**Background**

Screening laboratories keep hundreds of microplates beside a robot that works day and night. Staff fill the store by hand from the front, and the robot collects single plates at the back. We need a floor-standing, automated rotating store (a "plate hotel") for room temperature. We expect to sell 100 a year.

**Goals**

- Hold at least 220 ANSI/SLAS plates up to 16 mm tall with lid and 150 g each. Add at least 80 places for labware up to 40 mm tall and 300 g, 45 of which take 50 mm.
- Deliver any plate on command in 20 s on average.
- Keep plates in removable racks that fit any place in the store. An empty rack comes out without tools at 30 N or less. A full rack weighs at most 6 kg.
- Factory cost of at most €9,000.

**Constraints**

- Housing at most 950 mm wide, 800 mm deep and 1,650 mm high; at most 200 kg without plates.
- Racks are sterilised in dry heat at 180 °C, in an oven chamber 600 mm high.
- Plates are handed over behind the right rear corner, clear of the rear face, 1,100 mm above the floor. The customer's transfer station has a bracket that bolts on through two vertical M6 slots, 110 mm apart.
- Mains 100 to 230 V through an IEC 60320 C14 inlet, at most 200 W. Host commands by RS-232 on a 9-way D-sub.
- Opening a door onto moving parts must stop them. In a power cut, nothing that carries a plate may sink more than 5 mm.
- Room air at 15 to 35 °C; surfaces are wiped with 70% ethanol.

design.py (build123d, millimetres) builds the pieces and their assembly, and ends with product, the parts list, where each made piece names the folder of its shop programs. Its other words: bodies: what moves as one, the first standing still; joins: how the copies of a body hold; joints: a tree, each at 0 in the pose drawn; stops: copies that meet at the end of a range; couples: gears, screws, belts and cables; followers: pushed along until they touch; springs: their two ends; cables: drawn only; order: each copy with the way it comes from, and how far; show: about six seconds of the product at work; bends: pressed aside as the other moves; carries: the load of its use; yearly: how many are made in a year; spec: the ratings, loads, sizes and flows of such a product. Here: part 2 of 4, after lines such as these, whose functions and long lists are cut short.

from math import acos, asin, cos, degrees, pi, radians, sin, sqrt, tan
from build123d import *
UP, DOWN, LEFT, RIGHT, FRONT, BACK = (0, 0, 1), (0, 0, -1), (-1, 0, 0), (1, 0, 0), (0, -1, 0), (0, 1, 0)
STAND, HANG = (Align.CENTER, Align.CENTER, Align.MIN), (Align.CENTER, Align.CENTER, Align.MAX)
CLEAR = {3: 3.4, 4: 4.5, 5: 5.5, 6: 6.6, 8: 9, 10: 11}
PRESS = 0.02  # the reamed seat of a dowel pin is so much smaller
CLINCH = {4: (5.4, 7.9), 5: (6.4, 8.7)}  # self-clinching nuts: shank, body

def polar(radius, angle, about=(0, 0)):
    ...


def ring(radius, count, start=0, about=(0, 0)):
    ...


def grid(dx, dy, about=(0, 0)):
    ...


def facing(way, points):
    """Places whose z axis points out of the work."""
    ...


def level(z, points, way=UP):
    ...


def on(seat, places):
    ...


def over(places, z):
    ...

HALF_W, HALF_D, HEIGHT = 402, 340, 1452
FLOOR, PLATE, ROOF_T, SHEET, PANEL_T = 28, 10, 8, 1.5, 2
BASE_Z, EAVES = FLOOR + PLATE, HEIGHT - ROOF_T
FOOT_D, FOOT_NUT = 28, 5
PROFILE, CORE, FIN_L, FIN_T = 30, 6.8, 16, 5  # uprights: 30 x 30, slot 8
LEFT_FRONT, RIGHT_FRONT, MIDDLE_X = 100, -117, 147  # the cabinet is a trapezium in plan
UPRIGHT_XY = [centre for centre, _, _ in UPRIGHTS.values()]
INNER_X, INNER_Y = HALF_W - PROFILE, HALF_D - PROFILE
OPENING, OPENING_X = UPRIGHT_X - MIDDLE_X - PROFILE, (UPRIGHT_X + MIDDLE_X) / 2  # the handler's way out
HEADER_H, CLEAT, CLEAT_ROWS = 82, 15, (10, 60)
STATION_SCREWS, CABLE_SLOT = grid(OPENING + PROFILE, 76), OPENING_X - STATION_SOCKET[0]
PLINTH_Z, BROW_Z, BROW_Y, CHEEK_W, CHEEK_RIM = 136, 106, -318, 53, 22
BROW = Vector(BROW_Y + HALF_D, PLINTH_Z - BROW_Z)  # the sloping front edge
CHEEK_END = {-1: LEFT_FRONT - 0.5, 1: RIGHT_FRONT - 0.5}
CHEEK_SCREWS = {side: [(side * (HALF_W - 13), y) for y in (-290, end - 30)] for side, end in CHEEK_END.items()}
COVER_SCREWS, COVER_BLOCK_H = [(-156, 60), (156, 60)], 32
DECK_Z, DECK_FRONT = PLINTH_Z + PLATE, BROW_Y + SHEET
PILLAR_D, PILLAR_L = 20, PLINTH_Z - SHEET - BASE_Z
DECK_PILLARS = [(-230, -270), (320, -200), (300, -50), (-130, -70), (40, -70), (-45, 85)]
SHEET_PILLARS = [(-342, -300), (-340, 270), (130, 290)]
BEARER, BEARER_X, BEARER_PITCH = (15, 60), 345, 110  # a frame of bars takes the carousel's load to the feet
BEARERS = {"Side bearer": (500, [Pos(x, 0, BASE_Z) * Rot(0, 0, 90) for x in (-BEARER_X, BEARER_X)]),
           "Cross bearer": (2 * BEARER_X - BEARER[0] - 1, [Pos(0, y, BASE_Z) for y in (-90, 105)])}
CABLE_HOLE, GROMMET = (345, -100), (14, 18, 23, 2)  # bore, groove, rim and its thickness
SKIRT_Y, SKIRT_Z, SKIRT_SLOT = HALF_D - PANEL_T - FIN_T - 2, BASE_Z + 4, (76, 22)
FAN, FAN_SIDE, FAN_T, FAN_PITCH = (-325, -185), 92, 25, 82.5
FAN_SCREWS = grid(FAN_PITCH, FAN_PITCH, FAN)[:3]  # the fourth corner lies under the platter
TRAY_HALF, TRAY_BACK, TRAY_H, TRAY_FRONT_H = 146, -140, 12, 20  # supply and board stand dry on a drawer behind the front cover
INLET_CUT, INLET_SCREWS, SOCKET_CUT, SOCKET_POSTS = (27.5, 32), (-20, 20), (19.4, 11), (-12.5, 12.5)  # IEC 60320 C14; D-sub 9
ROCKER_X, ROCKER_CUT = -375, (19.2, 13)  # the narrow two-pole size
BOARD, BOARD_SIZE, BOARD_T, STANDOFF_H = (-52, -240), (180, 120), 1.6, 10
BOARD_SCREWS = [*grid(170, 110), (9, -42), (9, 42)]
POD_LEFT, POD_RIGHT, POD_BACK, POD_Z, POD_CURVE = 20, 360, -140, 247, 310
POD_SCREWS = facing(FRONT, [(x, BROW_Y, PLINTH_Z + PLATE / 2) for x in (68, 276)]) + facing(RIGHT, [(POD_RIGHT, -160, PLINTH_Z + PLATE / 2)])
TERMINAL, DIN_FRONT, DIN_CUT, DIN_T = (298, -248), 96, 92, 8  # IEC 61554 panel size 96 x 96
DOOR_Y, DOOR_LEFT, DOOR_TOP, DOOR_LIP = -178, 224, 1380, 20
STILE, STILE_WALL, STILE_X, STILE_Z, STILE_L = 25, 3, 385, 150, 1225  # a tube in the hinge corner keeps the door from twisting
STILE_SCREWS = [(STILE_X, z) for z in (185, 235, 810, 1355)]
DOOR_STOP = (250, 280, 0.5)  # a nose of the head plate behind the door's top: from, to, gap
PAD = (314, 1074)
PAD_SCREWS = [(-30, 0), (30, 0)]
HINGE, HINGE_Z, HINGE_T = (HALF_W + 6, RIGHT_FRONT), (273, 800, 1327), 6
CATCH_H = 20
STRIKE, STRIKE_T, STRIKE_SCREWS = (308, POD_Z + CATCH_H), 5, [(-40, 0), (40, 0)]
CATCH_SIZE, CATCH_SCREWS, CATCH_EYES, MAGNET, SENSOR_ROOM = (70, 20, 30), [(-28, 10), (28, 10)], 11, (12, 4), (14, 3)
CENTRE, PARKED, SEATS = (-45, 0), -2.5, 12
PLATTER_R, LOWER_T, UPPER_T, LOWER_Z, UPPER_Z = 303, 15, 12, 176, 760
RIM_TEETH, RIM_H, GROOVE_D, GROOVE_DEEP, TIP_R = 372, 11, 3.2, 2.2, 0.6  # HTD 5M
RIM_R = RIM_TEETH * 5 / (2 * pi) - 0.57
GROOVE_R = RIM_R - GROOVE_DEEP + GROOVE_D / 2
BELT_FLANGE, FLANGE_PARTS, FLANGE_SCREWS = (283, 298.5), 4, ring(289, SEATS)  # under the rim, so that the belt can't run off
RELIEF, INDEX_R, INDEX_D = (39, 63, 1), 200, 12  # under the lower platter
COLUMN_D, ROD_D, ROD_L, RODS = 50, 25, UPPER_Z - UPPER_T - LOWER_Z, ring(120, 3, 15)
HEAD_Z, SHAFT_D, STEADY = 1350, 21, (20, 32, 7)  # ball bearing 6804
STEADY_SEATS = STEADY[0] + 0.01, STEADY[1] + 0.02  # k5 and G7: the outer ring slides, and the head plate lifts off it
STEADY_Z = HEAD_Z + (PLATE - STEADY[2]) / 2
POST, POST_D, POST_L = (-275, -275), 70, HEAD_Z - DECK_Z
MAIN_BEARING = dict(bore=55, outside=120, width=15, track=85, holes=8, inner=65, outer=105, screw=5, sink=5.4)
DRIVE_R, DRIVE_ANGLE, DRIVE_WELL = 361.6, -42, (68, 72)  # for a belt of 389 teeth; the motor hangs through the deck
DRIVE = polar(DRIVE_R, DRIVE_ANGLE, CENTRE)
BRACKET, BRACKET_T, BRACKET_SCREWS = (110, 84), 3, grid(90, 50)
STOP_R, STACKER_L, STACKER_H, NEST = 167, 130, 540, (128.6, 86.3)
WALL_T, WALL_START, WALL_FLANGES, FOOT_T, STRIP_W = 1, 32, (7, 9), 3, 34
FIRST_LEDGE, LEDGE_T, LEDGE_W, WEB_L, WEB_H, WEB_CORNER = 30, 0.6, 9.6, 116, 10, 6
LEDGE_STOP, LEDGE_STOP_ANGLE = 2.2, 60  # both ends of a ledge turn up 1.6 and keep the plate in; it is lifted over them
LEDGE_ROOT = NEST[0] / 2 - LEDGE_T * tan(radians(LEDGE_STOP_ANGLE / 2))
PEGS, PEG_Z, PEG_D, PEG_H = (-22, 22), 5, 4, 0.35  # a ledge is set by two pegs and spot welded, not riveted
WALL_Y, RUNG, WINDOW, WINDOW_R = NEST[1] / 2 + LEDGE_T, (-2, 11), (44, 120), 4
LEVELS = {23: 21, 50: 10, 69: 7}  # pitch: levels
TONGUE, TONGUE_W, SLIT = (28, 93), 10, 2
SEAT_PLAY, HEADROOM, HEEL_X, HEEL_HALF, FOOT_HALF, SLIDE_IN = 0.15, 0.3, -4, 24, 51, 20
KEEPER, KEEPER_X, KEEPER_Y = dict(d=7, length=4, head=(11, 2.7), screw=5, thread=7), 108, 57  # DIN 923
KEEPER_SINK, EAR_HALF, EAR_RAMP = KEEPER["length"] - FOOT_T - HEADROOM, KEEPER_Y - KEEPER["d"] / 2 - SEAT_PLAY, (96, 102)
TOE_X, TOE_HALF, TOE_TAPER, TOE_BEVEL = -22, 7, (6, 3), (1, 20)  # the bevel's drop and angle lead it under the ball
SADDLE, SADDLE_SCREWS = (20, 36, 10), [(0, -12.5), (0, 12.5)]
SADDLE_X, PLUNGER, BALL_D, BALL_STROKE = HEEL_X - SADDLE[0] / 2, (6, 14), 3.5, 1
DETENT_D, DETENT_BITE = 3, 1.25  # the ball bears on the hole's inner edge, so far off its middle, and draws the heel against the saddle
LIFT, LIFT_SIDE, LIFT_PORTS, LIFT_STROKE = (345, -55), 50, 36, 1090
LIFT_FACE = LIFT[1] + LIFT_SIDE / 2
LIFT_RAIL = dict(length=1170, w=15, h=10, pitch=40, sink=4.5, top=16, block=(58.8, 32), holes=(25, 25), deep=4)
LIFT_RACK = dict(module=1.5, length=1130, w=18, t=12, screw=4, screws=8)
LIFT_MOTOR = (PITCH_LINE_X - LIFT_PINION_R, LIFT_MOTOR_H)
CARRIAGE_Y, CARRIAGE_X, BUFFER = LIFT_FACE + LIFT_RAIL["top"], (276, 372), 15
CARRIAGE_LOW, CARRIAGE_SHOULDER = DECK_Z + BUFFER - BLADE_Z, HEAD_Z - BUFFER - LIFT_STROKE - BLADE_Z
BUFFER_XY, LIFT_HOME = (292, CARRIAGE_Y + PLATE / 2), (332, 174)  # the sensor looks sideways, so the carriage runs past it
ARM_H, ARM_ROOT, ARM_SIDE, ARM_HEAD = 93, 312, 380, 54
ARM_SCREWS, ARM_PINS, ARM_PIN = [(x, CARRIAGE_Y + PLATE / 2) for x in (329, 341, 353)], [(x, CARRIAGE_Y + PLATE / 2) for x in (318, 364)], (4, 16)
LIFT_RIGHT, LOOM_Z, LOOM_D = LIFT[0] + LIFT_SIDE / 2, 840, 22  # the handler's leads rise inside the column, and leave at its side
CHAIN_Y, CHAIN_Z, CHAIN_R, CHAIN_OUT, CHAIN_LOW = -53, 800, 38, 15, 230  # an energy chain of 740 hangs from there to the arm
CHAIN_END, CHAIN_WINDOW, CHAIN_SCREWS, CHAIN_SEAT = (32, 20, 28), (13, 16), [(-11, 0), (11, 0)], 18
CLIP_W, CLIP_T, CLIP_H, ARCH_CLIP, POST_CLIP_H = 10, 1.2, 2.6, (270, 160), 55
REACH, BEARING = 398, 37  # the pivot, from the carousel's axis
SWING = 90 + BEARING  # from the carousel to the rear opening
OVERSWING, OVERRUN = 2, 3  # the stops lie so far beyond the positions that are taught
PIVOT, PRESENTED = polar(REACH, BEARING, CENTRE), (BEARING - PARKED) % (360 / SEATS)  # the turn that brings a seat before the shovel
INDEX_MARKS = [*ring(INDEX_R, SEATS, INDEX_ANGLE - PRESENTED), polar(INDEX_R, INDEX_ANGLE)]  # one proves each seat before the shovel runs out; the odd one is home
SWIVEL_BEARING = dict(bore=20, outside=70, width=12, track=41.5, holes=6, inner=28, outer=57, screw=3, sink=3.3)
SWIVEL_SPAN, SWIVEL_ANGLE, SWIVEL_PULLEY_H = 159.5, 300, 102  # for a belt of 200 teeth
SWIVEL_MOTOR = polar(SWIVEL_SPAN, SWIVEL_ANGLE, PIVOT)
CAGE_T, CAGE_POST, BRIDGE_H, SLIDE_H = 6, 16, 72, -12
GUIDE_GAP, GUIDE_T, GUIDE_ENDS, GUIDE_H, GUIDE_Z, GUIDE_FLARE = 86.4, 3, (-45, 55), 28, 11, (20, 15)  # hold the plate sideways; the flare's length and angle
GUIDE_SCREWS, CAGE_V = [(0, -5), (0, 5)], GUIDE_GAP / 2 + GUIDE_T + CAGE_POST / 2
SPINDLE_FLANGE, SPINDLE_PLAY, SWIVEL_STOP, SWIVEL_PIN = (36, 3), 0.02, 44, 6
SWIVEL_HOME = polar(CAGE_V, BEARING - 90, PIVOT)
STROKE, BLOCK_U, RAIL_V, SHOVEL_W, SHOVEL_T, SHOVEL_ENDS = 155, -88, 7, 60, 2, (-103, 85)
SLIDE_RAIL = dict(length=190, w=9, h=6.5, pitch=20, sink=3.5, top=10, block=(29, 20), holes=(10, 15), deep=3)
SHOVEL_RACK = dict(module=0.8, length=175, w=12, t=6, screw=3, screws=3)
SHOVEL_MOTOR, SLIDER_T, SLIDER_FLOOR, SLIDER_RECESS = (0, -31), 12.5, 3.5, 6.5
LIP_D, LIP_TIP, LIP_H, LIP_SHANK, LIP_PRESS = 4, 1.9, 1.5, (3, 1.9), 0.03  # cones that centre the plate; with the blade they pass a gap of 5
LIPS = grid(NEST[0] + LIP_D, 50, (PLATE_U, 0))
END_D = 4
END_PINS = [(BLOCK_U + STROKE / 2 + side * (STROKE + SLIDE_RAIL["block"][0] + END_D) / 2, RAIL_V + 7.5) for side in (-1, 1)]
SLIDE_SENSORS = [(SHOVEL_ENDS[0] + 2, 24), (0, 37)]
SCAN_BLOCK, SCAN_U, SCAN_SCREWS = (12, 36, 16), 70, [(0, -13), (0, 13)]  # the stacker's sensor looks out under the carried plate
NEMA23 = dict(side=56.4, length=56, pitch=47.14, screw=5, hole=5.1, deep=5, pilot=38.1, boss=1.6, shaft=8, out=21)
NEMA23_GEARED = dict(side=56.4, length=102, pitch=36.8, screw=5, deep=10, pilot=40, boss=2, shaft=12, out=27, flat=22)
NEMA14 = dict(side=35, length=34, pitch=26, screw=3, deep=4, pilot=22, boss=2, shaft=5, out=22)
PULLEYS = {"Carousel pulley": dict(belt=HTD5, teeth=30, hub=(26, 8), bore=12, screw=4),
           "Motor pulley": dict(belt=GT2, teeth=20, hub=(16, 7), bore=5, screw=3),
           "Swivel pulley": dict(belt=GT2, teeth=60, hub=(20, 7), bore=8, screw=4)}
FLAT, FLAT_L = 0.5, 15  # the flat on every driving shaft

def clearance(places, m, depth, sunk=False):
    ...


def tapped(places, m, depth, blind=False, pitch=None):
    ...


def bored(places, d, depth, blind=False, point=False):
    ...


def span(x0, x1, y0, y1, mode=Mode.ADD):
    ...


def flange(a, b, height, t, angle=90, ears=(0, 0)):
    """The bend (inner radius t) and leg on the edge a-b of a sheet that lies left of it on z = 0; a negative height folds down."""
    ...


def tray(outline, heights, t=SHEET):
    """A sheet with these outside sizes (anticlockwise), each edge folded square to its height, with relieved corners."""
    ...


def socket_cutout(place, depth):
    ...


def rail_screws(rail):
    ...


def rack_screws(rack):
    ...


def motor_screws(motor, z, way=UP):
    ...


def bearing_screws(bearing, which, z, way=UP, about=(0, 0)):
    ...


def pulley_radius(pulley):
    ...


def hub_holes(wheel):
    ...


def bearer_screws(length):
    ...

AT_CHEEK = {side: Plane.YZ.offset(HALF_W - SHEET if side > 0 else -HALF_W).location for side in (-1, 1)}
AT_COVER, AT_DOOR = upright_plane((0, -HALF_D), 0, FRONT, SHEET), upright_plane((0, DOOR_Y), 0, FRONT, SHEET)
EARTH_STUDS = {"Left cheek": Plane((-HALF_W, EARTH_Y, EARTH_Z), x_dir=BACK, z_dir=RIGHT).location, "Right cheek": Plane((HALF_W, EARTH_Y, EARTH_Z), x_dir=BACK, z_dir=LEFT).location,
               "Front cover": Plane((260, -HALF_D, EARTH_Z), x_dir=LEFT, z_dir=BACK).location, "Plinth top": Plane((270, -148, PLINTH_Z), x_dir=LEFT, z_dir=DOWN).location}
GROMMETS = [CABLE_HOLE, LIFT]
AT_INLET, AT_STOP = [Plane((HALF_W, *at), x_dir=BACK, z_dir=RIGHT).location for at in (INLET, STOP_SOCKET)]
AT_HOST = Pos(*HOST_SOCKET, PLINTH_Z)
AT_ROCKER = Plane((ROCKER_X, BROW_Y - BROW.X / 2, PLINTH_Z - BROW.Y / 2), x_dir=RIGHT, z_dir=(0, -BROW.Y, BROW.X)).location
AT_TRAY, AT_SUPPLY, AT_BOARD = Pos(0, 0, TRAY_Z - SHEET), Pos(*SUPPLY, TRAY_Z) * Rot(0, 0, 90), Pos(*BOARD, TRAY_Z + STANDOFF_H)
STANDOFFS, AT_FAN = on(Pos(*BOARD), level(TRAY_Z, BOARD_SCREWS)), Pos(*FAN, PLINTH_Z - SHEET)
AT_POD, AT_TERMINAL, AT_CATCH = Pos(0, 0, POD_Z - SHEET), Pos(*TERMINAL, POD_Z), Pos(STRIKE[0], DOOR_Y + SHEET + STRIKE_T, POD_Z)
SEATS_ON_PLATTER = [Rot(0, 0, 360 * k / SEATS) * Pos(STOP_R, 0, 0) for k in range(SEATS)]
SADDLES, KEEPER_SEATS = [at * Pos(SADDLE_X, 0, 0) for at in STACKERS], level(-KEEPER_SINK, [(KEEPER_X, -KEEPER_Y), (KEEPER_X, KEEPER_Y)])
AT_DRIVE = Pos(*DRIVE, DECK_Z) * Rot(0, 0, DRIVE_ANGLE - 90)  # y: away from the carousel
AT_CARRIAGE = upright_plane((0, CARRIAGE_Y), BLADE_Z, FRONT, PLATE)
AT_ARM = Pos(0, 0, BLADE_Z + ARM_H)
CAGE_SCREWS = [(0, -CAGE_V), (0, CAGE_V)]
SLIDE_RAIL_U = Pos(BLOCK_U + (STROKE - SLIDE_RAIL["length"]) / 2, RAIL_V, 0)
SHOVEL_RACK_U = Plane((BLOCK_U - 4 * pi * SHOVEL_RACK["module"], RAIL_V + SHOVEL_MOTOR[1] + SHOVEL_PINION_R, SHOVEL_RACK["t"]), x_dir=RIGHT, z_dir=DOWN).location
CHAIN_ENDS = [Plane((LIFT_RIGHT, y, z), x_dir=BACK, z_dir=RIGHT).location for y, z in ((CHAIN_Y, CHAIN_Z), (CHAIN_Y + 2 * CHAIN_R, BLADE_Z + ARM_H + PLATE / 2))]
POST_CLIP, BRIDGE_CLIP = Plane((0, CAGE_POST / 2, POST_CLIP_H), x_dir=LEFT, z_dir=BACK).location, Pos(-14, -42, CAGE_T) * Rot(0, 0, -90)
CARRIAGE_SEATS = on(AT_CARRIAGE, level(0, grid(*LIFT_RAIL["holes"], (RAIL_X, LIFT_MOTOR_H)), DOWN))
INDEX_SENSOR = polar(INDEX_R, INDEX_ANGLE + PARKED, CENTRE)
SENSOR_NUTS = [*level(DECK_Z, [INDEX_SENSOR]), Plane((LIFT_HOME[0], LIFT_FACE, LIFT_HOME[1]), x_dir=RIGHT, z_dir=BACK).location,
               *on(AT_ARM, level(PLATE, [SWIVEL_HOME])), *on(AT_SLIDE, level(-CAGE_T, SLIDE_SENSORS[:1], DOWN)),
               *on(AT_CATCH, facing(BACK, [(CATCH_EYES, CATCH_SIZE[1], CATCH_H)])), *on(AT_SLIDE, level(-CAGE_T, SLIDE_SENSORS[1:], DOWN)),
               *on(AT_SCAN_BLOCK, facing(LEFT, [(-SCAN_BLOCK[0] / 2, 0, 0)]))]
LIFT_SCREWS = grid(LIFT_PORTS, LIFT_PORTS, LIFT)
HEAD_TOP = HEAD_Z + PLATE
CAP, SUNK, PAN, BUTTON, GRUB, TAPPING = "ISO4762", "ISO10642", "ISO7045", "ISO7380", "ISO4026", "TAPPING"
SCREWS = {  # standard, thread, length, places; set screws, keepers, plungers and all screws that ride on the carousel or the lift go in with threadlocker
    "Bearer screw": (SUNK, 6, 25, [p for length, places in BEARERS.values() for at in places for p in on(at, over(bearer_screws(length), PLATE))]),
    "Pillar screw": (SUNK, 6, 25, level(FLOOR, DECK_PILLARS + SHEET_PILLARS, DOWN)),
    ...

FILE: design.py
# Plinth

def make_pillar():
    with BuildPart() as pillar:
        Cylinder(PILLAR_D / 2, PILLAR_L, align=STAND)
        chamfer(pillar.edges().filter_by(GeomType.CIRCLE), 0.5)
        tapped(level(0, [(0, 0)], DOWN) + level(PILLAR_L, [(0, 0)]), 6, 17, blind=True)
    return pillar.part


def make_bearer(name):
    length = BEARERS[name][0]
    with BuildPart() as bearer:
        Box(length, *BEARER, align=STAND)
        tapped(bearer_screws(length), 6, 17, blind=True)
    return bearer.part


def make_cheek(side):
    """The side face lies on z = 0, with the product's y and z as x and y."""
    top = CHEEK_W if side > 0 else CHEEK_RIM
    outline = [(-HALF_D, BASE_Z), (CHEEK_END[side], BASE_Z), (CHEEK_END[side], PLINTH_Z), (BROW_Y, PLINTH_Z), (-HALF_D, BROW_Z)]
    own = AT_CHEEK[side].inverse()
    with BuildPart() as cheek:
        add(tray(outline, [-side * h for h in (CHEEK_RIM, 0, top, CHEEK_W, CHEEK_W)]))
        bored(on(own, level(BASE_Z, CHEEK_SCREWS[side], DOWN)), CLINCH[4][0], SHEET)
        bored([own * EARTH_STUDS["Right cheek" if side > 0 else "Left cheek"] * Pos(0, 0, SHEET)], 4, SHEET)
        with Locations(own * (AT_INLET if side > 0 else AT_ROCKER)):
            Box(*(INLET_CUT if side > 0 else ROCKER_CUT), SHEET, align=HANG, mode=Mode.SUBTRACT)
        if side > 0:
            bored(on(own * AT_INLET, level(0, [(x, 0) for x in INLET_SCREWS])), CLEAR[3], SHEET)
            socket_cutout(own * AT_HOST, SHEET)
            bored([own * AT_STOP], 16.2, SHEET)
    return cheek.part


def make_front_cover():
    half, rake = HALF_W - CHEEK_W - 0.5, BROW.get_angle(Vector(0, 1))
    top = BROW_Z - 2 * SHEET * tan(radians(rake / 2))
    with BuildPart() as cover:
        with BuildSketch():
            span(-half, half, BASE_Z + 0.5, top)
        extrude(amount=SHEET)
        add(flange((half, top), (-half, top), -BROW.length, SHEET, rake))
        clearance(level(SHEET, COVER_SCREWS), 4, SHEET)
        bored([AT_COVER.inverse() * EARTH_STUDS["Front cover"] * Pos(0, 0, SHEET)], 4, SHEET)
    return cover.part


def make_cover_block():
    with BuildPart() as block:
        Box(CLEAT, CLEAT, COVER_BLOCK_H, align=STAND)
        tapped(level(0, [(0, 0)], DOWN), 5, 12, blind=True)
        tapped(facing(FRONT, [(0, -CLEAT / 2, COVER_SCREWS[0][1] - BASE_Z)]), 4, CLEAT)
    return block.part


def make_tray():
    """Runs on two folded edges; the cover's screws clamp the ears of its front."""
    half, front = TRAY_HALF - 2 * SHEET, 3 * SHEET - HALF_D
    ear, own = COVER_SCREWS[1][0] + CLEAT / 2 - half, AT_TRAY.inverse()
    with BuildPart() as drawer:
        with BuildSketch():
            span(-half, half, front, TRAY_BACK)
            with Locations((0, DECK_FRONT)), GridLocations(66, 1, 4, 1):  # drains, under the cover's seam
                SlotOverall(56, 10, mode=Mode.SUBTRACT)
        extrude(amount=SHEET)
        add(flange((-half, front), (half, front), TRAY_FRONT_H, SHEET, ears=(ear, ear)))
        add(flange((half, front + 15), (half, TRAY_BACK), -TRAY_H, SHEET))
        add(flange((-half, TRAY_BACK), (-half, front + 15), -TRAY_H, SHEET))
        clearance(on(own, STANDOFFS + SCREWS["Supply screw"][3]), 3, SHEET)
        clearance(on(own * AT_COVER, level(0, COVER_SCREWS)), 4, SHEET)
    return drawer.part


def drive_well():
    with Locations(Pos(*DRIVE) * Rot(0, 0, DRIVE_ANGLE - 90)):
        RectangleRounded(*DRIVE_WELL, 6, mode=Mode.SUBTRACT)


def make_plinth_top():
    side, back, left, right = HALF_W - PANEL_T - FIN_T - 1, SKIRT_Y, OPENING_X - OPENING / 2 + 3, INNER_X - 3
    drop = PLINTH_Z - SKIRT_Z
    with BuildPart() as top:
        with BuildSketch():
            span(CHEEK_RIM + 0.5 - HALF_W, HALF_W - CHEEK_W - 0.5, DECK_FRONT, back)
            span(-side, 0, LEFT_FRONT + 1, back)
            span(0, side, RIGHT_FRONT + 1, back)
            with Locations(*UPRIGHT_XY):
                Rectangle(PROFILE + 2, PROFILE + 2, mode=Mode.SUBTRACT)
            with Locations(FAN):  # the fan's grille
                for k in range(1, 7):
                    with PolarLocations(7 * k, 6 * k):
                        Circle(2.4, mode=Mode.SUBTRACT)
            with Locations(*FAN_SCREWS):
                Circle(3, mode=Mode.SUBTRACT)
            drive_well()
            with Locations(INDEX_SENSOR, BUFFER_XY):
                Circle(13, mode=Mode.SUBTRACT)
            with Locations(*GROMMETS):
                Circle(GROMMET[1] / 2, mode=Mode.SUBTRACT)
        extrude(amount=SHEET)
        add(flange((right, back), (left, back), -drop, SHEET))
        with BuildSketch(Plane.XZ.offset(-back)), Locations((CABLE_SLOT, SHEET - drop)):  # way out for a station's cable
            SlotOverall(*SKIRT_SLOT, rotation=90)
        extrude(amount=-2 * SHEET, mode=Mode.SUBTRACT)
        clearance(level(SHEET, DECK_PILLARS + SHEET_PILLARS), 6, SHEET)
        bored([Pos(0, 0, SHEET - PLINTH_Z) * EARTH_STUDS["Plinth top"] * Pos(0, 0, SHEET)], 4, SHEET)
    return top.part


def make_deck():
    left, right, edge = POST[0] - 43, LIFT_RIGHT, POD_RIGHT - SHEET
    with BuildPart() as deck:
        with BuildSketch() as plan:
            Polygon((left, DECK_FRONT), (edge, DECK_FRONT), (edge, -130), (right, -115), (right, 15), (60, 110), (-130, 110), (-255, -120), (-255, -236), (left, -236), align=None)
            fillet(plan.vertices(), 6)
            with Locations(CENTRE):
                Circle(MAIN_BEARING["track"] / 2 + 3, mode=Mode.SUBTRACT)
            with Locations(*GROMMETS):
                Circle(GROMMET[2] / 2 + 1.5, mode=Mode.SUBTRACT)
            drive_well()
        extrude(amount=PLATE)
        clearance(level(PLATE, DECK_PILLARS) + level(0, LIFT_SCREWS, DOWN), 6, PLATE, sunk=True)
        clearance(level(0, [POST], DOWN), 8, PLATE, sunk=True)
        tapped(bearing_screws(MAIN_BEARING, "outer", PLATE, about=CENTRE) + on(Pos(0, 0, -PLINTH_Z) * AT_DRIVE, level(0, BRACKET_SCREWS)), 5, PLATE)
        tapped(level(PLATE, [INDEX_SENSOR]), 8, PLATE, pitch=1)
        tapped(level(PLATE, [BUFFER_XY]), 4, PLATE)
        tapped([Pos(0, 0, -PLINTH_Z) * at * Pos(0, 0, -SHEET) for at in POD_SCREWS], 3, 10, blind=True)
    return deck.part


def make_board():
    with BuildPart() as board:
        Box(*BOARD_SIZE, BOARD_T, align=STAND)
        bored(level(BOARD_T, BOARD_SCREWS), 3.2, BOARD_T)
    return board.part


# Pod and door

def make_pod():
    drop, tip = POD_Z - PLINTH_Z - 0.5, BROW_Y + 14
    outline = [(POD_LEFT, BROW_Y), (POD_RIGHT, BROW_Y), (POD_RIGHT, POD_BACK), (POD_LEFT + 8, POD_BACK), (POD_LEFT + 8, tip), (POD_LEFT, tip)]
    with BuildPart() as pod:
        add(tray(outline, [-drop, -drop, 0, 0, 0, PLATE - drop]))
        bored(level(SHEET, [CENTRE]), 2 * POD_CURVE, SHEET)
        with Locations((*TERMINAL, SHEET)):
            Box(DIN_CUT, DIN_CUT, SHEET, align=HANG, mode=Mode.SUBTRACT)
        clearance(on(AT_POD.inverse(), POD_SCREWS), 3, SHEET)
        clearance(on(AT_POD.inverse(), SCREWS["Catch screw"][3]), 4, SHEET)
    return pod.part


def make_door():
    """The front lies on z = 0, with the product's x and z as x and y; a notch clears the pod."""
    low, leg, sill = PLINTH_Z + 4, POD_RIGHT + 5, POD_Z + DIN_T + 2
    outline = [(leg, low), (HALF_W, low), (HALF_W, DOOR_TOP), (DOOR_LEFT, DOOR_TOP), (DOOR_LEFT, sill), (leg, sill)]
    with BuildPart() as door:
        add(tray(outline, [0, DOOR_Y - RIGHT_FRONT + 2, -DOOR_LIP, -DOOR_LIP, 0, 0]))
        clearance(on(Pos(*STRIKE), level(SHEET, STRIKE_SCREWS)) + level(SHEET, STILE_SCREWS), 4, SHEET)
        bored(on(Pos(*PAD), level(SHEET, PAD_SCREWS)), 2.6, SHEET)
        bored([AT_DOOR.inverse() * at * Pos(0, 0, -HINGE_T) for at in SCREWS["Leaf screw"][3]], CLINCH[5][0], SHEET)
    return door.part


def make_stile():
    with BuildPart() as stile:
        with BuildSketch():
            Rectangle(STILE, STILE)
            Rectangle(STILE - 2 * STILE_WALL, STILE - 2 * STILE_WALL, mode=Mode.SUBTRACT)
        extrude(amount=STILE_L)
        tapped(facing(FRONT, [(0, -STILE / 2, z - STILE_Z) for _, z in STILE_SCREWS]), 4, STILE_WALL)
    return stile.part


def make_pad():
    with BuildPart() as pad:
        with BuildSketch():
            RectangleRounded(DIN_FRONT, DIN_FRONT, 3)
        extrude(amount=DIN_T)
        chamfer(pad.edges().group_by(Axis.Z)[-1], 1)
        bored(level(0, PAD_SCREWS, DOWN), 1.7, 5.6, blind=True)
    return pad.part


def make_strike():
    with BuildPart() as strike:
        with BuildSketch():
            RectangleRounded(96, 18, 3)
        extrude(amount=STRIKE_T)
        tapped(level(STRIKE_T, STRIKE_SCREWS), 4, STRIKE_T)
    return strike.part


def make_catch_block():  # stops the door, and holds its magnet and its sensor
    with BuildPart() as block:
        Box(*CATCH_SIZE, align=(Align.CENTER, Align.MIN, Align.MIN))
        bored(facing(FRONT, [(-CATCH_EYES, 0, CATCH_H)]), MAGNET[0] + 0.1, MAGNET[1], blind=True)
        tapped(facing(FRONT, [(CATCH_EYES, 0, CATCH_H)]), 8, CATCH_SIZE[1], pitch=1)
        bored(facing(FRONT, [(CATCH_EYES, 0, CATCH_H)]), *SENSOR_ROOM, blind=True, point=True)  # no metal stands round the sensing face
        tapped(level(0, CATCH_SCREWS, DOWN), 4, 10, blind=True)
    return block.part


# Carousel

def rim_tooth(grow=0):
    """One pitch of the rim as arcs: a tip, the groove, a tip and the land."""
    spread, share = 2 * degrees(asin((GROOVE_D / 2 + TIP_R) / 2 / GROOVE_R)), (GROOVE_D / 2 - grow) / (GROOVE_D / 2 + TIP_R)
    root = Vector(GROOVE_R, 0)
    flanks = [root + (Vector(polar(GROOVE_R, side * spread)) - root) * share for side in (-1, 1)]
    with BuildLine(mode=Mode.PRIVATE) as tooth:
        RadiusArc(polar(RIM_R + grow, -spread), flanks[0], -TIP_R - grow)
        ThreePointArc(flanks[0], (RIM_R - GROOVE_DEEP + grow, 0), flanks[1])
        RadiusArc(flanks[1], polar(RIM_R + grow, spread), -TIP_R - grow)
        RadiusArc(polar(RIM_R + grow, spread), polar(RIM_R + grow, 360 / RIM_TEETH - spread), -RIM_R - grow)
    return tooth.edges()


def seat_holes(top):
    seats = on(Pos(0, 0, top), SEATS_ON_PLATTER)
    keepers = [p for at in seats for p in on(at, KEEPER_SEATS)]
    bored(over(keepers, KEEPER_SINK), KEEPER["d"], KEEPER_SINK, blind=True)
    tapped(keepers, KEEPER["screw"], KEEPER["thread"] + 1.2, blind=True)
    tapped([p for at in seats for p in on(at * Pos(SADDLE_X, 0, 0), level(0, SADDLE_SCREWS))], 4, 7.5, blind=True)


def make_lower_platter():
    tooth, core = rim_tooth(), RIM_R - GROOVE_DEEP - 1
    with BuildPart() as platter:
        Cylinder(core, RIM_H, align=STAND)
        with Locations((0, 0, RIM_H)):
            Cylinder(PLATTER_R, LOWER_T - RIM_H, align=STAND)
        with BuildSketch():  # clears the main bearing's outer ring
            Circle(RELIEF[1])
            Circle(RELIEF[0], mode=Mode.SUBTRACT)
        extrude(amount=RELIEF[2], mode=Mode.SUBTRACT)
        bored(level(0, INDEX_MARKS, DOWN), INDEX_D, 5, blind=True)
        tapped(level(0, FLANGE_SCREWS, DOWN), 3, 6, blind=True)
        clearance(level(0, [(0, 0)], DOWN), 10, LOWER_T, sunk=True)
        clearance(level(0, RODS, DOWN), 8, LOWER_T, sunk=True)
        clearance(bearing_screws(MAIN_BEARING, "inner", LOWER_T), 5, LOWER_T, sunk=True)
        seat_holes(LOWER_T)
        with BuildSketch():
            make_face([edge.rotate(Axis.Z, 360 * k / RIM_TEETH) for k in range(RIM_TEETH) for edge in tooth])
            Circle(core, mode=Mode.SUBTRACT)
        extrude(amount=RIM_H)
    return platter.part


def make_belt_flange():
    (inner, outer), count = BELT_FLANGE, SEATS // FLANGE_PARTS
    start, end = 0.1 - 180 / SEATS, 360 / FLANGE_PARTS - 0.1 - 180 / SEATS
    with BuildPart() as segment:
        with BuildSketch():
            Circle(outer)
            Circle(inner, mode=Mode.SUBTRACT)
            Polygon((0, 0), polar(2 * outer, start), polar(2 * outer, end), align=None, mode=Mode.INTERSECT)
        extrude(amount=SHEET)
        clearance(level(SHEET, FLANGE_SCREWS[:count]), 3, SHEET)
    return segment.part


def make_upper_platter():
    with BuildPart() as platter:
        Cylinder(PLATTER_R, UPPER_T, align=STAND)
        clearance(level(UPPER_T, [(0, 0)]), 10, UPPER_T)
        clearance(level(UPPER_T, RODS), 8, UPPER_T, sunk=True)
        seat_holes(UPPER_T)
    return platter.part


def make_rod(d=ROD_D, m=8):
    with BuildPart() as rod:
        Cylinder(d / 2, ROD_L, align=STAND)
        tapped(level(0, [(0, 0)], DOWN) + level(ROD_L, [(0, 0)]), m, 3 * m - 2, blind=True)
    return rod.part


def make_centre_column():
    return make_rod(COLUMN_D, 10)


def make_top_shaft():
    with BuildPart() as shaft:
        Cylinder(SHAFT_D / 2, STEADY_Z - UPPER_Z, align=STAND)
        Cylinder(STEADY_SEATS[0] / 2, HEAD_TOP - UPPER_Z, align=STAND)
        tapped(level(0, [(0, 0)], DOWN), 10, 28, blind=True)
        bored(facing(BACK, [(0, SHAFT_D / 2, 50)]), 6.5, SHAFT_D)  # for a tommy bar
    return shaft.part


def post_section():
    with BuildSketch() as section:
        Circle(POST_D / 2)
        Circle(POST_D / 2 - 3, mode=Mode.SUBTRACT)
        Circle(7)  # the screw port and its webs
        Rectangle(POST_D - 3, 3)
        Rectangle(3, POST_D - 3)
        Circle(CORE / 2, mode=Mode.SUBTRACT)
    return section.sketch


def make_post():
    with BuildPart() as post:
        extrude(post_section(), POST_L)
        tapped(level(0, [(0, 0)], DOWN) + level(POST_L, [(0, 0)]), 8, 20)
    return post.part


def make_head_plate():
    (x, y), r, right, front = POST, POST_D / 2, LIFT_RIGHT, LIFT_FACE - LIFT_SIDE - 4
    with BuildPart() as plate:
        with BuildSketch() as plan:
            Polygon((x - r, y - r), (x + 12, y - r), (right, front), (right, LIFT_FACE + 8), (ARM_ROOT - 6, LIFT_FACE + 8), (ARM_ROOT - 6, 4), (-45, 110), (-150, 110), (x - r, y + 12), align=None)
            span(*DOOR_STOP[:2], DOOR_Y + SHEET + DOOR_STOP[2], front)
            fillet(plan.vertices().group_by(Axis.Y)[0].sort_by(Axis.X)[0], r - 5)
            fillet(plan.vertices().filter_by(lambda v: v.X > 0 or v.Y > 0), 5)
        extrude(amount=PLATE)
        bored(level(PLATE, [CENTRE]), STEADY_SEATS[1], PLATE)
        clearance(level(PLATE, [POST]), 8, PLATE, sunk=True)
        clearance(level(PLATE, LIFT_SCREWS), 6, PLATE, sunk=True)
        tapped(level(PLATE, [BUFFER_XY]), 4, PLATE)
    return plate.part


def make_motor_bracket():
    with BuildPart() as bracket:
        with BuildSketch():
            RectangleRounded(*BRACKET, 5)
            with Locations(*BRACKET_SCREWS):  # slots tighten the belt
                SlotOverall(15, CLEAR[5], rotation=90, mode=Mode.SUBTRACT)
        extrude(amount=BRACKET_T)
        bored([Pos(0, 0, BRACKET_T)], NEMA23_GEARED["pilot"] + 0.5, BRACKET_T)
        clearance(motor_screws(NEMA23_GEARED, BRACKET_T), NEMA23_GEARED["screw"], BRACKET_T)
    return bracket.part


# Stackers: the origin is the foot of the rear stop, and x points out of the carousel

def both_sides(half):
    return [(x, -y) for x, y in half] + half[::-1]


def make_stacker_foot():
    (tip, root), (drop, angle) = TONGUE, TOE_BEVEL
    with BuildPart() as foot:
        with BuildSketch():
            Polygon(*both_sides([(TOE_X, TOE_HALF - TOE_TAPER[1]), (TOE_X + TOE_TAPER[0], TOE_HALF), (HEEL_X, TOE_HALF), (HEEL_X, HEEL_HALF), (WALL_START, FOOT_HALF),
                                 (EAR_RAMP[0], FOOT_HALF), (EAR_RAMP[1], EAR_HALF), (STACKER_L, EAR_HALF)]), align=None)
            with Locations((tip - 2.5, 0)):  # a slit runs round the tongue
                SlotOverall(22, 5, rotation=90, mode=Mode.SUBTRACT)
            with Locations(((tip + root) / 2, 0)), GridLocations(1, TONGUE_W + SLIT, 1, 2):
                Rectangle(root - tip, SLIT, mode=Mode.SUBTRACT)
        extrude(amount=FOOT_T)
        bored(level(FOOT_T, [(SADDLE_X - DETENT_BITE + DETENT_D / 2, 0), (tip + 17, 0)]), DETENT_D, FOOT_T)
        with BuildSketch(Plane.XZ):
            Polygon((TOE_X, FOOT_T - drop), (TOE_X + drop / tan(radians(angle)), FOOT_T), (TOE_X, FOOT_T), align=None)
        extrude(amount=TOE_HALF, both=True, mode=Mode.SUBTRACT)
    return foot.part


def make_stacker_top():
    with BuildPart() as top:
        add(tray(both_sides([(0, HEEL_HALF), (WALL_START, WALL_Y), (STACKER_L, WALL_Y)]), [0, 0, -9, 0, 0, 0]))
        with BuildSketch(), Locations((STACKER_L - 40, 0)):  # finger grip
            SlotOverall(66, 28, rotation=90)
        extrude(amount=SHEET, mode=Mode.SUBTRACT)
    return top.part


def make_stacker_strip():
    with BuildPart() as strip:
        with BuildSketch():
            span(-STRIP_W / 2, STRIP_W / 2, FOOT_T, STACKER_H)
            with Locations(*[(0, 70 + 145 * k) for k in range(4)]):
                Circle(1.75, mode=Mode.SUBTRACT)
        extrude(amount=SHEET)
    return strip.part


def make_wall(pitch, hand):
    """A ladder with a rung for each ledge. It lies on its outer face with y upward; hand is 1 for the right wall and -1 for the left."""
    ledges = [FIRST_LEDGE + pitch * k for k in range(LEVELS[pitch])]
    (x0, left), (x1, right) = sorted(zip((hand * WALL_START, hand * STACKER_L), WALL_FLANGES))
    with BuildPart() as wall:
        add(tray([(x0, FOOT_T), (x1, FOOT_T), (x1, STACKER_H), (x0, STACKER_H)], [0, -right, 0, -left], WALL_T))
        with BuildSketch():
            for low, high in zip([FOOT_T, *ledges], [*ledges, STACKER_H - RUNG[1]]):
                with Locations((hand * sum(WINDOW) / 2, (low + high + sum(RUNG)) / 2)):
                    RectangleRounded(WINDOW[1] - WINDOW[0], high - low + RUNG[0] - RUNG[1], WINDOW_R)
        extrude(amount=WALL_T, mode=Mode.SUBTRACT)
        bored(level(WALL_T, [(hand * (NEST[0] / 2 + x), y + PEG_Z) for y in ledges for x in PEGS]), PEG_D + 0.2, WALL_T)
    return wall.part


def make_ledge():
    """Serves both walls. It lies on z = 0, with the back of its web on y = 0."""
    heel = 2 * LEDGE_T
    with BuildPart() as ledge:
        with BuildSketch():
            span(-LEDGE_ROOT, LEDGE_ROOT, heel, LEDGE_W)
        extrude(amount=LEDGE_T)
        add(flange((-WEB_L / 2, heel), (WEB_L / 2, heel), WEB_H + LEDGE_T, LEDGE_T))
        chamfer(ledge.edges().filter_by(Axis.Y).group_by(Axis.Z)[-1], WEB_CORNER)
        add(flange((LEDGE_ROOT, heel), (LEDGE_ROOT, LEDGE_W), LEDGE_STOP, LEDGE_T, LEDGE_STOP_ANGLE))
        add(flange((-LEDGE_ROOT, LEDGE_W), (-LEDGE_ROOT, heel), LEDGE_STOP, LEDGE_T, LEDGE_STOP_ANGLE))
        for y, mode in ((0, Mode.ADD), (LEDGE_T, Mode.SUBTRACT)):  # the pegs are half sheared
            with Locations(*facing(FRONT, [(x, y, LEDGE_T + PEG_Z) for x in PEGS])):
                Cylinder(PEG_D / 2, PEG_H, align=STAND, mode=mode)
    return ledge.part


def make_saddle():
    with BuildPart() as saddle:
        Box(*SADDLE, align=STAND)
        Box(SADDLE[0], 2 * (TOE_HALF + SEAT_PLAY), FOOT_T + HEADROOM, align=STAND, mode=Mode.SUBTRACT)
        tapped([Pos(0, 0, SADDLE[2])], PLUNGER[0], SADDLE[2] - FOOT_T - HEADROOM)
        clearance(level(SADDLE[2], SADDLE_SCREWS), 4, SADDLE[2], sunk=True)
    return saddle.part


# Lift and handler

def lift_section(stock=0):
    with BuildSketch() as section:
        RectangleRounded(LIFT_SIDE, LIFT_SIDE, 1)
        span(1 - LIFT_SIDE / 2, LIFT_SIDE / 2 - 1, 0, LIFT_SIDE / 2 + stock)  # the seat of rail and rack is milled
        with BuildSketch(mode=Mode.SUBTRACT) as hollow:
            span(-18, 18, -18, 16)
            chamfer(hollow.vertices(), 10)
    return section.sketch

def make_lift_column():
    own = Pos(*LIFT, DECK_Z).inverse()
    with BuildPart() as column:
        extrude(lift_section(), POST_L)
        ports = grid(LIFT_PORTS, LIFT_PORTS)
        tapped(level(0, ports, DOWN) + level(POST_L, ports), 6, 17, blind=True)
        tapped([own * at * Pos(0, 0, LIFT_RAIL["sink"] - LIFT_RAIL["h"]) for at in SCREWS["Lift rail screw"][3]], 3, 8, blind=True)
        tapped([own * at * Pos(0, 0, -LIFT_RACK["t"]) for at in SCREWS["Lift rack screw"][3]], 4, 9.5, blind=True)
        tapped(on(own * CHAIN_ENDS[0], level(0, CHAIN_SCREWS)), 4, 17)
        bored(on(own, facing(RIGHT, [(LIFT_RIGHT, LIFT[1], LOOM_Z)])), LOOM_D, LIFT_SIDE / 2)
        tapped([own * SENSOR_NUTS[1]], 8, 20, pitch=1)
    return column.part


def make_rack(rack):
    """Runs along x; the teeth point to +y from the pitch line y = 0."""
    m, slope = rack["module"], tan(radians(20))
    gap = [(pi * m / 4 + y * slope, y) for y in (-1.25 * m, m)]
    with BuildPart() as bar:
        with BuildSketch():
            span(0, rack["length"], m - rack["w"], m)
            with Locations(*[(pi * m * k, 0) for k in range(1, int(rack["length"] / (pi * m) + 0.5))]):
                Polygon(*gap, *[(-x, y) for x, y in reversed(gap)], align=None, mode=Mode.SUBTRACT)
        extrude(amount=rack["t"])
        clearance(rack_screws(rack), rack["screw"], rack["t"], sunk=True)
    return bar.part


def make_pinion(gear):
    """Involute teeth, 20 degrees, with a tenth of the module as backlash."""
    m, teeth, (hub_d, hub_l) = gear["module"], gear["teeth"], gear["hub"]
    pitch_r = m * teeth / 2
    base_r = pitch_r * cos(radians(20))

    def half_tooth(r):
        pressure = acos(base_r / r)
        return degrees((pi / 2 - 0.1) * m / (2 * pitch_r) + tan(radians(20)) - radians(20) - tan(pressure) + pressure)

    radii = [base_r + (pitch_r + m - base_r) * k / 4 for k in range(5)]
    with BuildPart() as pinion:
        Cylinder(hub_d / 2, hub_l, align=STAND)
        with BuildSketch(Plane.XY.offset(hub_l)):
            with BuildLine():
                flanks = [[polar(r, side * half_tooth(r)) for r in radii] for side in (-1, 1)]
                for flank in flanks:
                    Spline(*flank)
                Polyline(flanks[0][0], (0, 0), flanks[1][0])
                RadiusArc(flanks[1][-1], flanks[0][-1], pitch_r + m)
            tooth = make_face(mode=Mode.PRIVATE)
            Circle(pitch_r - 1.25 * m)
            with PolarLocations(0, teeth):
                add(tooth)
        extrude(amount=gear["face"])
        bored([Pos(0, 0, hub_l + gear["face"])], gear["bore"], hub_l + gear["face"])
        tapped(hub_holes(gear)[:1], gear["screw"], hub_d / 2)
    return pinion.part


def make_carriage():
    """Lies on its rear face, with the product's x and the height over the shovel as x and y."""
    (left, right), own = CARRIAGE_X, AT_CARRIAGE.inverse()
    with BuildPart() as carriage:
        with BuildSketch() as plan:
            Polygon((left, CARRIAGE_LOW), (right, CARRIAGE_LOW), (right, ARM_H), (ARM_ROOT, ARM_H), (ARM_ROOT, CARRIAGE_SHOULDER), (left, CARRIAGE_SHOULDER), align=None)
            fillet(plan.vertices().filter_by(lambda v: v.Y < ARM_H), 5)
            with Locations(LIFT_MOTOR):
                Circle(NEMA23["pilot"] / 2 + 0.05, mode=Mode.SUBTRACT)
        extrude(amount=PLATE)
        tapped(on(Pos(*LIFT_MOTOR), motor_screws(NEMA23, PLATE)), NEMA23["screw"], PLATE)
        clearance(on(own, CARRIAGE_SEATS), 3, PLATE)
        tapped(on(own * AT_ARM, level(0, ARM_SCREWS)), 5, 12, blind=True)
        bored(on(own * AT_ARM, level(0, ARM_PINS)), ARM_PIN[0] - PRESS, ARM_PIN[1] / 2 + 2, blind=True, point=True)
    return carriage.part


def make_arm():
    past = OVERSWING - degrees(0.5 / SWIVEL_STOP)
    with BuildPart() as arm:
        with BuildSketch() as plan:
            Polygon((ARM_ROOT, CARRIAGE_Y), (LIFT_RIGHT, CARRIAGE_Y), (LIFT_RIGHT, 50), (ARM_SIDE, 70), (ARM_SIDE, 135),
                    polar(ARM_HEAD, 29, PIVOT), polar(ARM_HEAD, 204, PIVOT), (ARM_ROOT, 40), align=None)
            fillet(plan.vertices().filter_by(lambda v: v.Y < 140), 6)
            with Locations(PIVOT):
                Circle(ARM_HEAD)
                Circle(SWIVEL_BEARING["track"] / 2 + 2.5, mode=Mode.SUBTRACT)
            travel = Edge.make_circle(SWIVEL_STOP, Plane((*PIVOT, 0)), BEARING + 90 - SWING - past, BEARING + 90 + past)
            SlotArc(travel, SWIVEL_PIN + 1, mode=Mode.SUBTRACT)  # its ends stop the swivel
            with Locations(Pos(*SWIVEL_MOTOR) * Rot(0, 0, SWIVEL_ANGLE)):  # slots tighten the belt
                SlotCenterToCenter(3, NEMA14["pilot"] + 1, mode=Mode.SUBTRACT)
                with GridLocations(NEMA14["pitch"], NEMA14["pitch"], 2, 2):
                    SlotCenterToCenter(3, CLEAR[3], mode=Mode.SUBTRACT)
        extrude(amount=PLATE)
        clearance(level(PLATE, ARM_SCREWS), 5, PLATE)
        bored(level(PLATE, ARM_PINS), ARM_PIN[0] + PRESS, PLATE)
        tapped(level(PLATE, ring(SWIVEL_BEARING["outer"] / 2, SWIVEL_BEARING["holes"], BEARING, PIVOT)), 3, PLATE)
        tapped(level(PLATE, [SWIVEL_HOME]), 8, PLATE, pitch=1)
        tapped(on(AT_ARM.inverse() * CHAIN_ENDS[1], level(0, CHAIN_SCREWS)), 4, 9, blind=True)
        tapped(level(PLATE, [ARCH_CLIP]), 4, PLATE)
    return arm.part


def make_spindle():
    (flange_d, flange_t), shaft_d = SPINDLE_FLANGE, PULLEYS["Swivel pulley"]["bore"]
    top = SWIVEL_PULLEY_H + FLAT_L + 1 - BRIDGE_H - CAGE_T
    with BuildPart() as spindle:
        Cylinder(flange_d / 2, flange_t, align=STAND)
        Cylinder((SWIVEL_BEARING["bore"] - SPINDLE_PLAY) / 2, flange_t + SWIVEL_BEARING["width"], align=STAND)
        Cylinder((shaft_d - SPINDLE_PLAY) / 2, top, align=STAND)
        chamfer(spindle.edges().group_by(Axis.Z)[-1], 0.5)
        with Locations((shaft_d / 2 - FLAT, 0, top)):
            Box(2, shaft_d, FLAT_L, align=(Align.MIN, Align.CENTER, Align.MAX), mode=Mode.SUBTRACT)
        clearance(bearing_screws(SWIVEL_BEARING, "inner", flange_t), 3, flange_t)
    return spindle.part


def make_bridge():
    with BuildPart() as bridge:
        with BuildSketch():
            RectangleRounded(42, 2 * CAGE_V + 22, 10)
        extrude(amount=CAGE_T)
        clearance(bearing_screws(SWIVEL_BEARING, "inner", 0, DOWN), 3, CAGE_T, sunk=True)
        clearance(level(CAGE_T, CAGE_SCREWS), 5, CAGE_T, sunk=True)
        bored(level(CAGE_T, [(0, -SWIVEL_STOP)]), SWIVEL_PIN - PRESS, CAGE_T)
        tapped([BRIDGE_CLIP], 4, CAGE_T)
    return bridge.part


def make_cage_post():
    with BuildPart() as post:
        Box(CAGE_POST, CAGE_POST, BRIDGE_H - SLIDE_H, align=STAND)
        tapped(level(0, [(0, 0)], DOWN) + level(BRIDGE_H - SLIDE_H, [(0, 0)]), 5, 12, blind=True)
        tapped(facing(FRONT, [(0, -CAGE_POST / 2, GUIDE_Z - SLIDE_H + y) for _, y in GUIDE_SCREWS]), 3, 8.5, blind=True)
        tapped([POST_CLIP], 4, CAGE_POST)
    return post.part


def make_plate_guide():  # lies on the face that the plate runs along
    (rear, front), half = GUIDE_ENDS, GUIDE_H / 2
    with BuildPart() as guide:
        with BuildSketch():
            span(rear, front, -half, half)
        extrude(amount=GUIDE_T)
        add(flange((front, -half), (front, half), GUIDE_FLARE[0], GUIDE_T, GUIDE_FLARE[1]))
        clearance(level(0, GUIDE_SCREWS, DOWN), 3, GUIDE_T, sunk=True)
    return guide.part


def make_sensor_block():
    with BuildPart() as block:
        Box(*SCAN_BLOCK)
        tapped(facing(RIGHT, [(SCAN_BLOCK[0] / 2, 0, 0)]), 8, SCAN_BLOCK[0], pitch=1)
        clearance(level(SCAN_BLOCK[2] / 2, SCAN_SCREWS), 3, SCAN_BLOCK[2])
    return block.part


def make_slide_plate():  # its top is z = 0
    rear, front = END_PINS[0][0] - 5.5, END_PINS[1][0] + 5.5
    with BuildPart() as plate:
        with BuildSketch() as plan:
            span(rear, front, -21, 21)
            span(rear, rear + 27, 0, 35)
            Rectangle(24, 2 * CAGE_V + 22)
            fillet(plan.vertices(), 4.5)
        extrude(amount=-CAGE_T)
        clearance(level(-CAGE_T, CAGE_SCREWS, DOWN), 5, CAGE_T, sunk=True)
        screws = on(SLIDE_RAIL_U, rail_screws(SLIDE_RAIL)) + on(SHOVEL_RACK_U, rack_screws(SHOVEL_RACK)) + on(Pos(SCAN_U, 0), level(0, SCAN_SCREWS))
        tapped(level(0, [(at.position.X, at.position.Y) for at in screws]), 3, CAGE_T)
        tapped(level(0, SLIDE_SENSORS), 8, CAGE_T, pitch=1)
        bored(level(0, END_PINS), END_D - PRESS, CAGE_T)
    return plate.part


def make_shovel():
    (rear, front), half = SHOVEL_ENDS, SHOVEL_W / 2
    with BuildPart() as shovel:
        with BuildSketch() as plan:
            span(rear, front, -half, half)
            span(rear, BLOCK_U + 10, -half, RAIL_V + SHOVEL_MOTOR[1] + 9, Mode.SUBTRACT)  # clears the pinion
            span(front - 10, front, -STRIP_W / 2 - 2, STRIP_W / 2 + 2, Mode.SUBTRACT)  # straddles the stacker's rear stop
            fillet(plan.vertices(), 2)
        extrude(amount=SHOVEL_T)
        clearance(level(SHOVEL_T, grid(*SLIDE_RAIL["holes"], (BLOCK_U, RAIL_V))), 3, SHOVEL_T)
        bored(level(SHOVEL_T, LIPS), LIP_SHANK[0] - LIP_PRESS, SHOVEL_T)
    return shovel.part


def make_lip_pin():
    with BuildPart() as pin:
        Cone(LIP_D / 2, LIP_TIP / 2, LIP_H, align=STAND)
        Cylinder(LIP_SHANK[0] / 2, LIP_SHANK[1], align=HANG)
    return pin.part


def make_slider():  # clamps the shovel to its carriage and carries the motor
    side = NEMA14["side"]
    with BuildPart() as slider:
        with BuildSketch() as plan:
            span(-side / 2, side / 2, SHOVEL_MOTOR[1] - side / 2, 13)
            fillet(plan.vertices(), 3)
            with Locations(SHOVEL_MOTOR):
                Circle(NEMA14["pilot"] / 2 + 0.05, mode=Mode.SUBTRACT)
        extrude(amount=SLIDER_T)
        with Locations(*level(SLIDER_T, grid(*SLIDE_RAIL["holes"]))):
            CounterBoreHole(CLEAR[3] / 2, SLIDER_RECESS / 2, SLIDER_T - SLIDER_FLOOR)
        clearance(on(Pos(*SHOVEL_MOTOR), motor_screws(NEMA14, 0, DOWN)), 3, SLIDER_T, sunk=True)
    return slider.part


# Bought parts

def make_screw(standard, d, length):
    head_d, head_h = {CAP: (1.5 * d + 1, d), SUNK: (2.24 * d, 0.62 * d), PAN: ({3: 5.6, 4: 8, 5: 9.5}.get(d), 0.78 * d),
                      BUTTON: (1.75 * d + 0.6 * (d == 4), 0.55 * d), GRUB: (d, 0), TAPPING: (1.9 * d, 0.83 * d)}[standard]
    top = 0 if standard in (SUNK, GRUB) else head_h
    with BuildPart() as screw:
        Cylinder(d / 2, length, align=HANG)
        if standard == SUNK:
            Cone(d / 2, head_d / 2, head_h, align=HANG)
        elif standard != GRUB:
            Cylinder(head_d / 2, head_h, align=STAND)
            fillet(screw.edges().group_by(Axis.Z)[-1], head_h * (0.1 if standard == CAP else 0.55))
        with BuildSketch(Plane.XY.offset(top)):
            if standard in (PAN, TAPPING):
                Rectangle(d, d / 4)
                Rectangle(d / 4, d)
            else:
                RegularPolygon({CAP: 0.4, GRUB: 0.25}.get(standard, 0.31) * d, 6, major_radius=False)
        extrude(amount=-0.4 * d, mode=Mode.SUBTRACT)
    return screw.part


def make_nut(m, flats, height):
    with BuildPart() as nut:
        with BuildSketch():
            RegularPolygon(flats / 2, 6, major_radius=False)
            Circle(m / 2, mode=Mode.SUBTRACT)
        extrude(amount=height)
    return nut.part


def make_lock_nut(m, flats, height, overall):
    with BuildPart() as nut:
        add(make_nut(m, flats, height))
        Cylinder(0.47 * flats, overall, align=STAND)
        Hole(m / 2)
    return nut.part


def make_keeper():
    head_d, head_h = KEEPER["head"]
    with BuildPart() as keeper:
        Cylinder(KEEPER["d"] / 2, KEEPER["length"], align=STAND)
        Cylinder(KEEPER["screw"] / 2, KEEPER["thread"], align=HANG)
        with Locations((0, 0, KEEPER["length"] + head_h)):
            Cylinder(head_d / 2, head_h, align=HANG)
            Box(head_d, 1.2, 1.3, align=HANG, mode=Mode.SUBTRACT)
    return keeper.part


def make_plunger():
    d, length = PLUNGER
    with BuildPart() as body:
        Cylinder(d / 2, length, align=HANG)
        Cylinder(BALL_D / 2 - 0.05, 0.2, align=HANG, mode=Mode.SUBTRACT)  # rolled in over the ball
        with Locations((0, 0, -0.2)):
            Cylinder(BALL_D / 2 + 0.05, 0.6 * length, align=HANG, mode=Mode.SUBTRACT)
        with Locations((0, 0, -length)):
            Box(d, 1, 1.2, align=STAND, mode=Mode.SUBTRACT)
    return body.part


def make_ball():
    with BuildPart() as ball:
        Sphere(BALL_D / 2)
    return ball.part


def make_chain_end():
    with BuildPart() as end:
        Box(*CHAIN_END, align=STAND)
        with Locations((0, 0, CHAIN_OUT)):
            Box(CHAIN_WINDOW[0], CHAIN_END[1], CHAIN_WINDOW[1], mode=Mode.SUBTRACT)
        with Locations(*level(CHAIN_END[2], CHAIN_SCREWS)):
            CounterBoreHole(CLEAR[4] / 2, 3.75, CHAIN_END[2] - CHAIN_SEAT)
    return end.part


def make_round(d, length, bore=0):  # pins, studs, washers and the magnet
    with BuildPart() as part:
        Cylinder(d / 2, length, align=STAND)
        if bore:
            Hole(bore / 2)
    return part.part


def make_stud():
    with BuildPart() as stud:
        Cylinder(5, 60, align=HANG)
    return stud.part


def make_clinch_nut(m):
    with BuildPart() as nut:
        Cylinder(CLINCH[m][1] / 2, 2, align=STAND)
        Cylinder(CLINCH[m][0] / 2, 0.9, align=HANG)
        Hole(m / 2)
    return nut.part


def make_slot_nut():
    with BuildPart() as nut:
        Box(15.6, 16, 4.2, align=HANG)
        chamfer(nut.edges().filter_by(Axis.Y).group_by(Axis.Z)[0], 1.8)
        Box(7.6, 16, 1.6, align=STAND)
        Hole(2.5)
    return nut.part


def make_foot():
    with BuildPart() as foot:
        Cylinder(FOOT_D / 2, 12, align=STAND)
        fillet(foot.edges().filter_by(GeomType.CIRCLE), 2)
        Cylinder(FOOT_D / 2 - 2, FLOOR - FOOT_NUT - 2, align=STAND)
        Cylinder(5, FLOOR + 22, align=STAND)
    return foot.part


def make_standoff():
    with BuildPart() as standoff:
        add(make_nut(3, 5.5, STANDOFF_H))
        Cylinder(2, 4, align=STAND)
        Cylinder(1.5, 6, align=HANG)
    return standoff.part


def make_buffer():
    with BuildPart() as buffer:
        Cylinder(BUFFER / 2, BUFFER, align=STAND)
        Cylinder(2, 10, align=HANG)
    return buffer.part


def make_stepper(motor):
    with BuildPart() as case:
        Box(motor["side"], motor["side"], motor["length"], align=HANG)
        chamfer(case.edges().filter_by(Axis.Z), 4)
        Cylinder(motor["pilot"] / 2, motor["boss"], align=STAND)
        if "brake" in motor:
            Cylinder(motor["brake"][0] / 2, motor["length"] + motor["brake"][1], align=HANG)
        with Locations((0, -motor["side"] / 2, 6 - motor["length"])):  # the leads' outlet
            Box(12, 8, 6)
        bored([Pos(0, 0, motor["boss"])], motor["shaft"] + 0.06, 20 + motor["boss"])
        bored(motor_screws(motor, 0), motor.get("hole", motor["screw"]), motor["deep"])
        if "hole" in motor:  # room for the screws' heads behind the flange
            bored(motor_screws(motor, -motor["deep"]), 9.6, motor["length"])
    return case.part


def make_stepper_shaft(motor):
    with BuildPart() as shaft:
        with Locations((0, 0, -20)):
            Cylinder(motor["shaft"] / 2 - 0.005, motor["out"] + 20, align=STAND)
        with Locations((motor["shaft"] / 2 - FLAT, 0, motor["out"] - motor.get("flat", FLAT_L))):
            Box(2, motor["shaft"], motor["out"], align=(Align.MIN, Align.CENTER, Align.MIN), mode=Mode.SUBTRACT)
    return shaft.part


def make_pulley(name):
    pulley = PULLEYS[name]
    belt, (hub_d, hub_l), r = pulley["belt"], pulley["hub"], pulley_radius(pulley)
    face = belt["width"] + belt["pitch"] * 0.4
    with BuildPart() as wheel:
        Cylinder(hub_d / 2, hub_l, align=STAND)
        with Locations((0, 0, hub_l), (0, 0, hub_l + belt["flange"] + face)):
            Cylinder(r + belt["flange"] + 1, belt["flange"], align=STAND)
        with BuildSketch(Plane.XY.offset(hub_l + belt["flange"])):
            Circle(r)
            with PolarLocations(r - 0.1 * belt["pitch"], pulley["teeth"]):
                Circle(0.3 * belt["pitch"], mode=Mode.SUBTRACT)
        extrude(amount=face)
        Hole(pulley["bore"] / 2)
        tapped(hub_holes(pulley), pulley["screw"], hub_d / 2)
    return wheel.part


def make_belt(belt, large, small, apart):
    """Round a large wheel at the origin and a small one on x; its teeth are left out."""
    with BuildPart() as loop:
        with BuildSketch():
            angle = degrees(acos((large - small) / apart))
            for grow, mode in ((belt["thick"], Mode.ADD), (0, Mode.SUBTRACT)):
                with BuildLine():
                    first = CenterArc((0, 0), large + grow, angle, 360 - 2 * angle)
                    second = CenterArc((apart, 0), small + grow, -angle, 2 * angle)
                    Line(first @ 1, second @ 0)
                    Line(second @ 1, first @ 0)
                make_face(mode=mode)
        extrude(amount=belt["width"])
    return loop.part
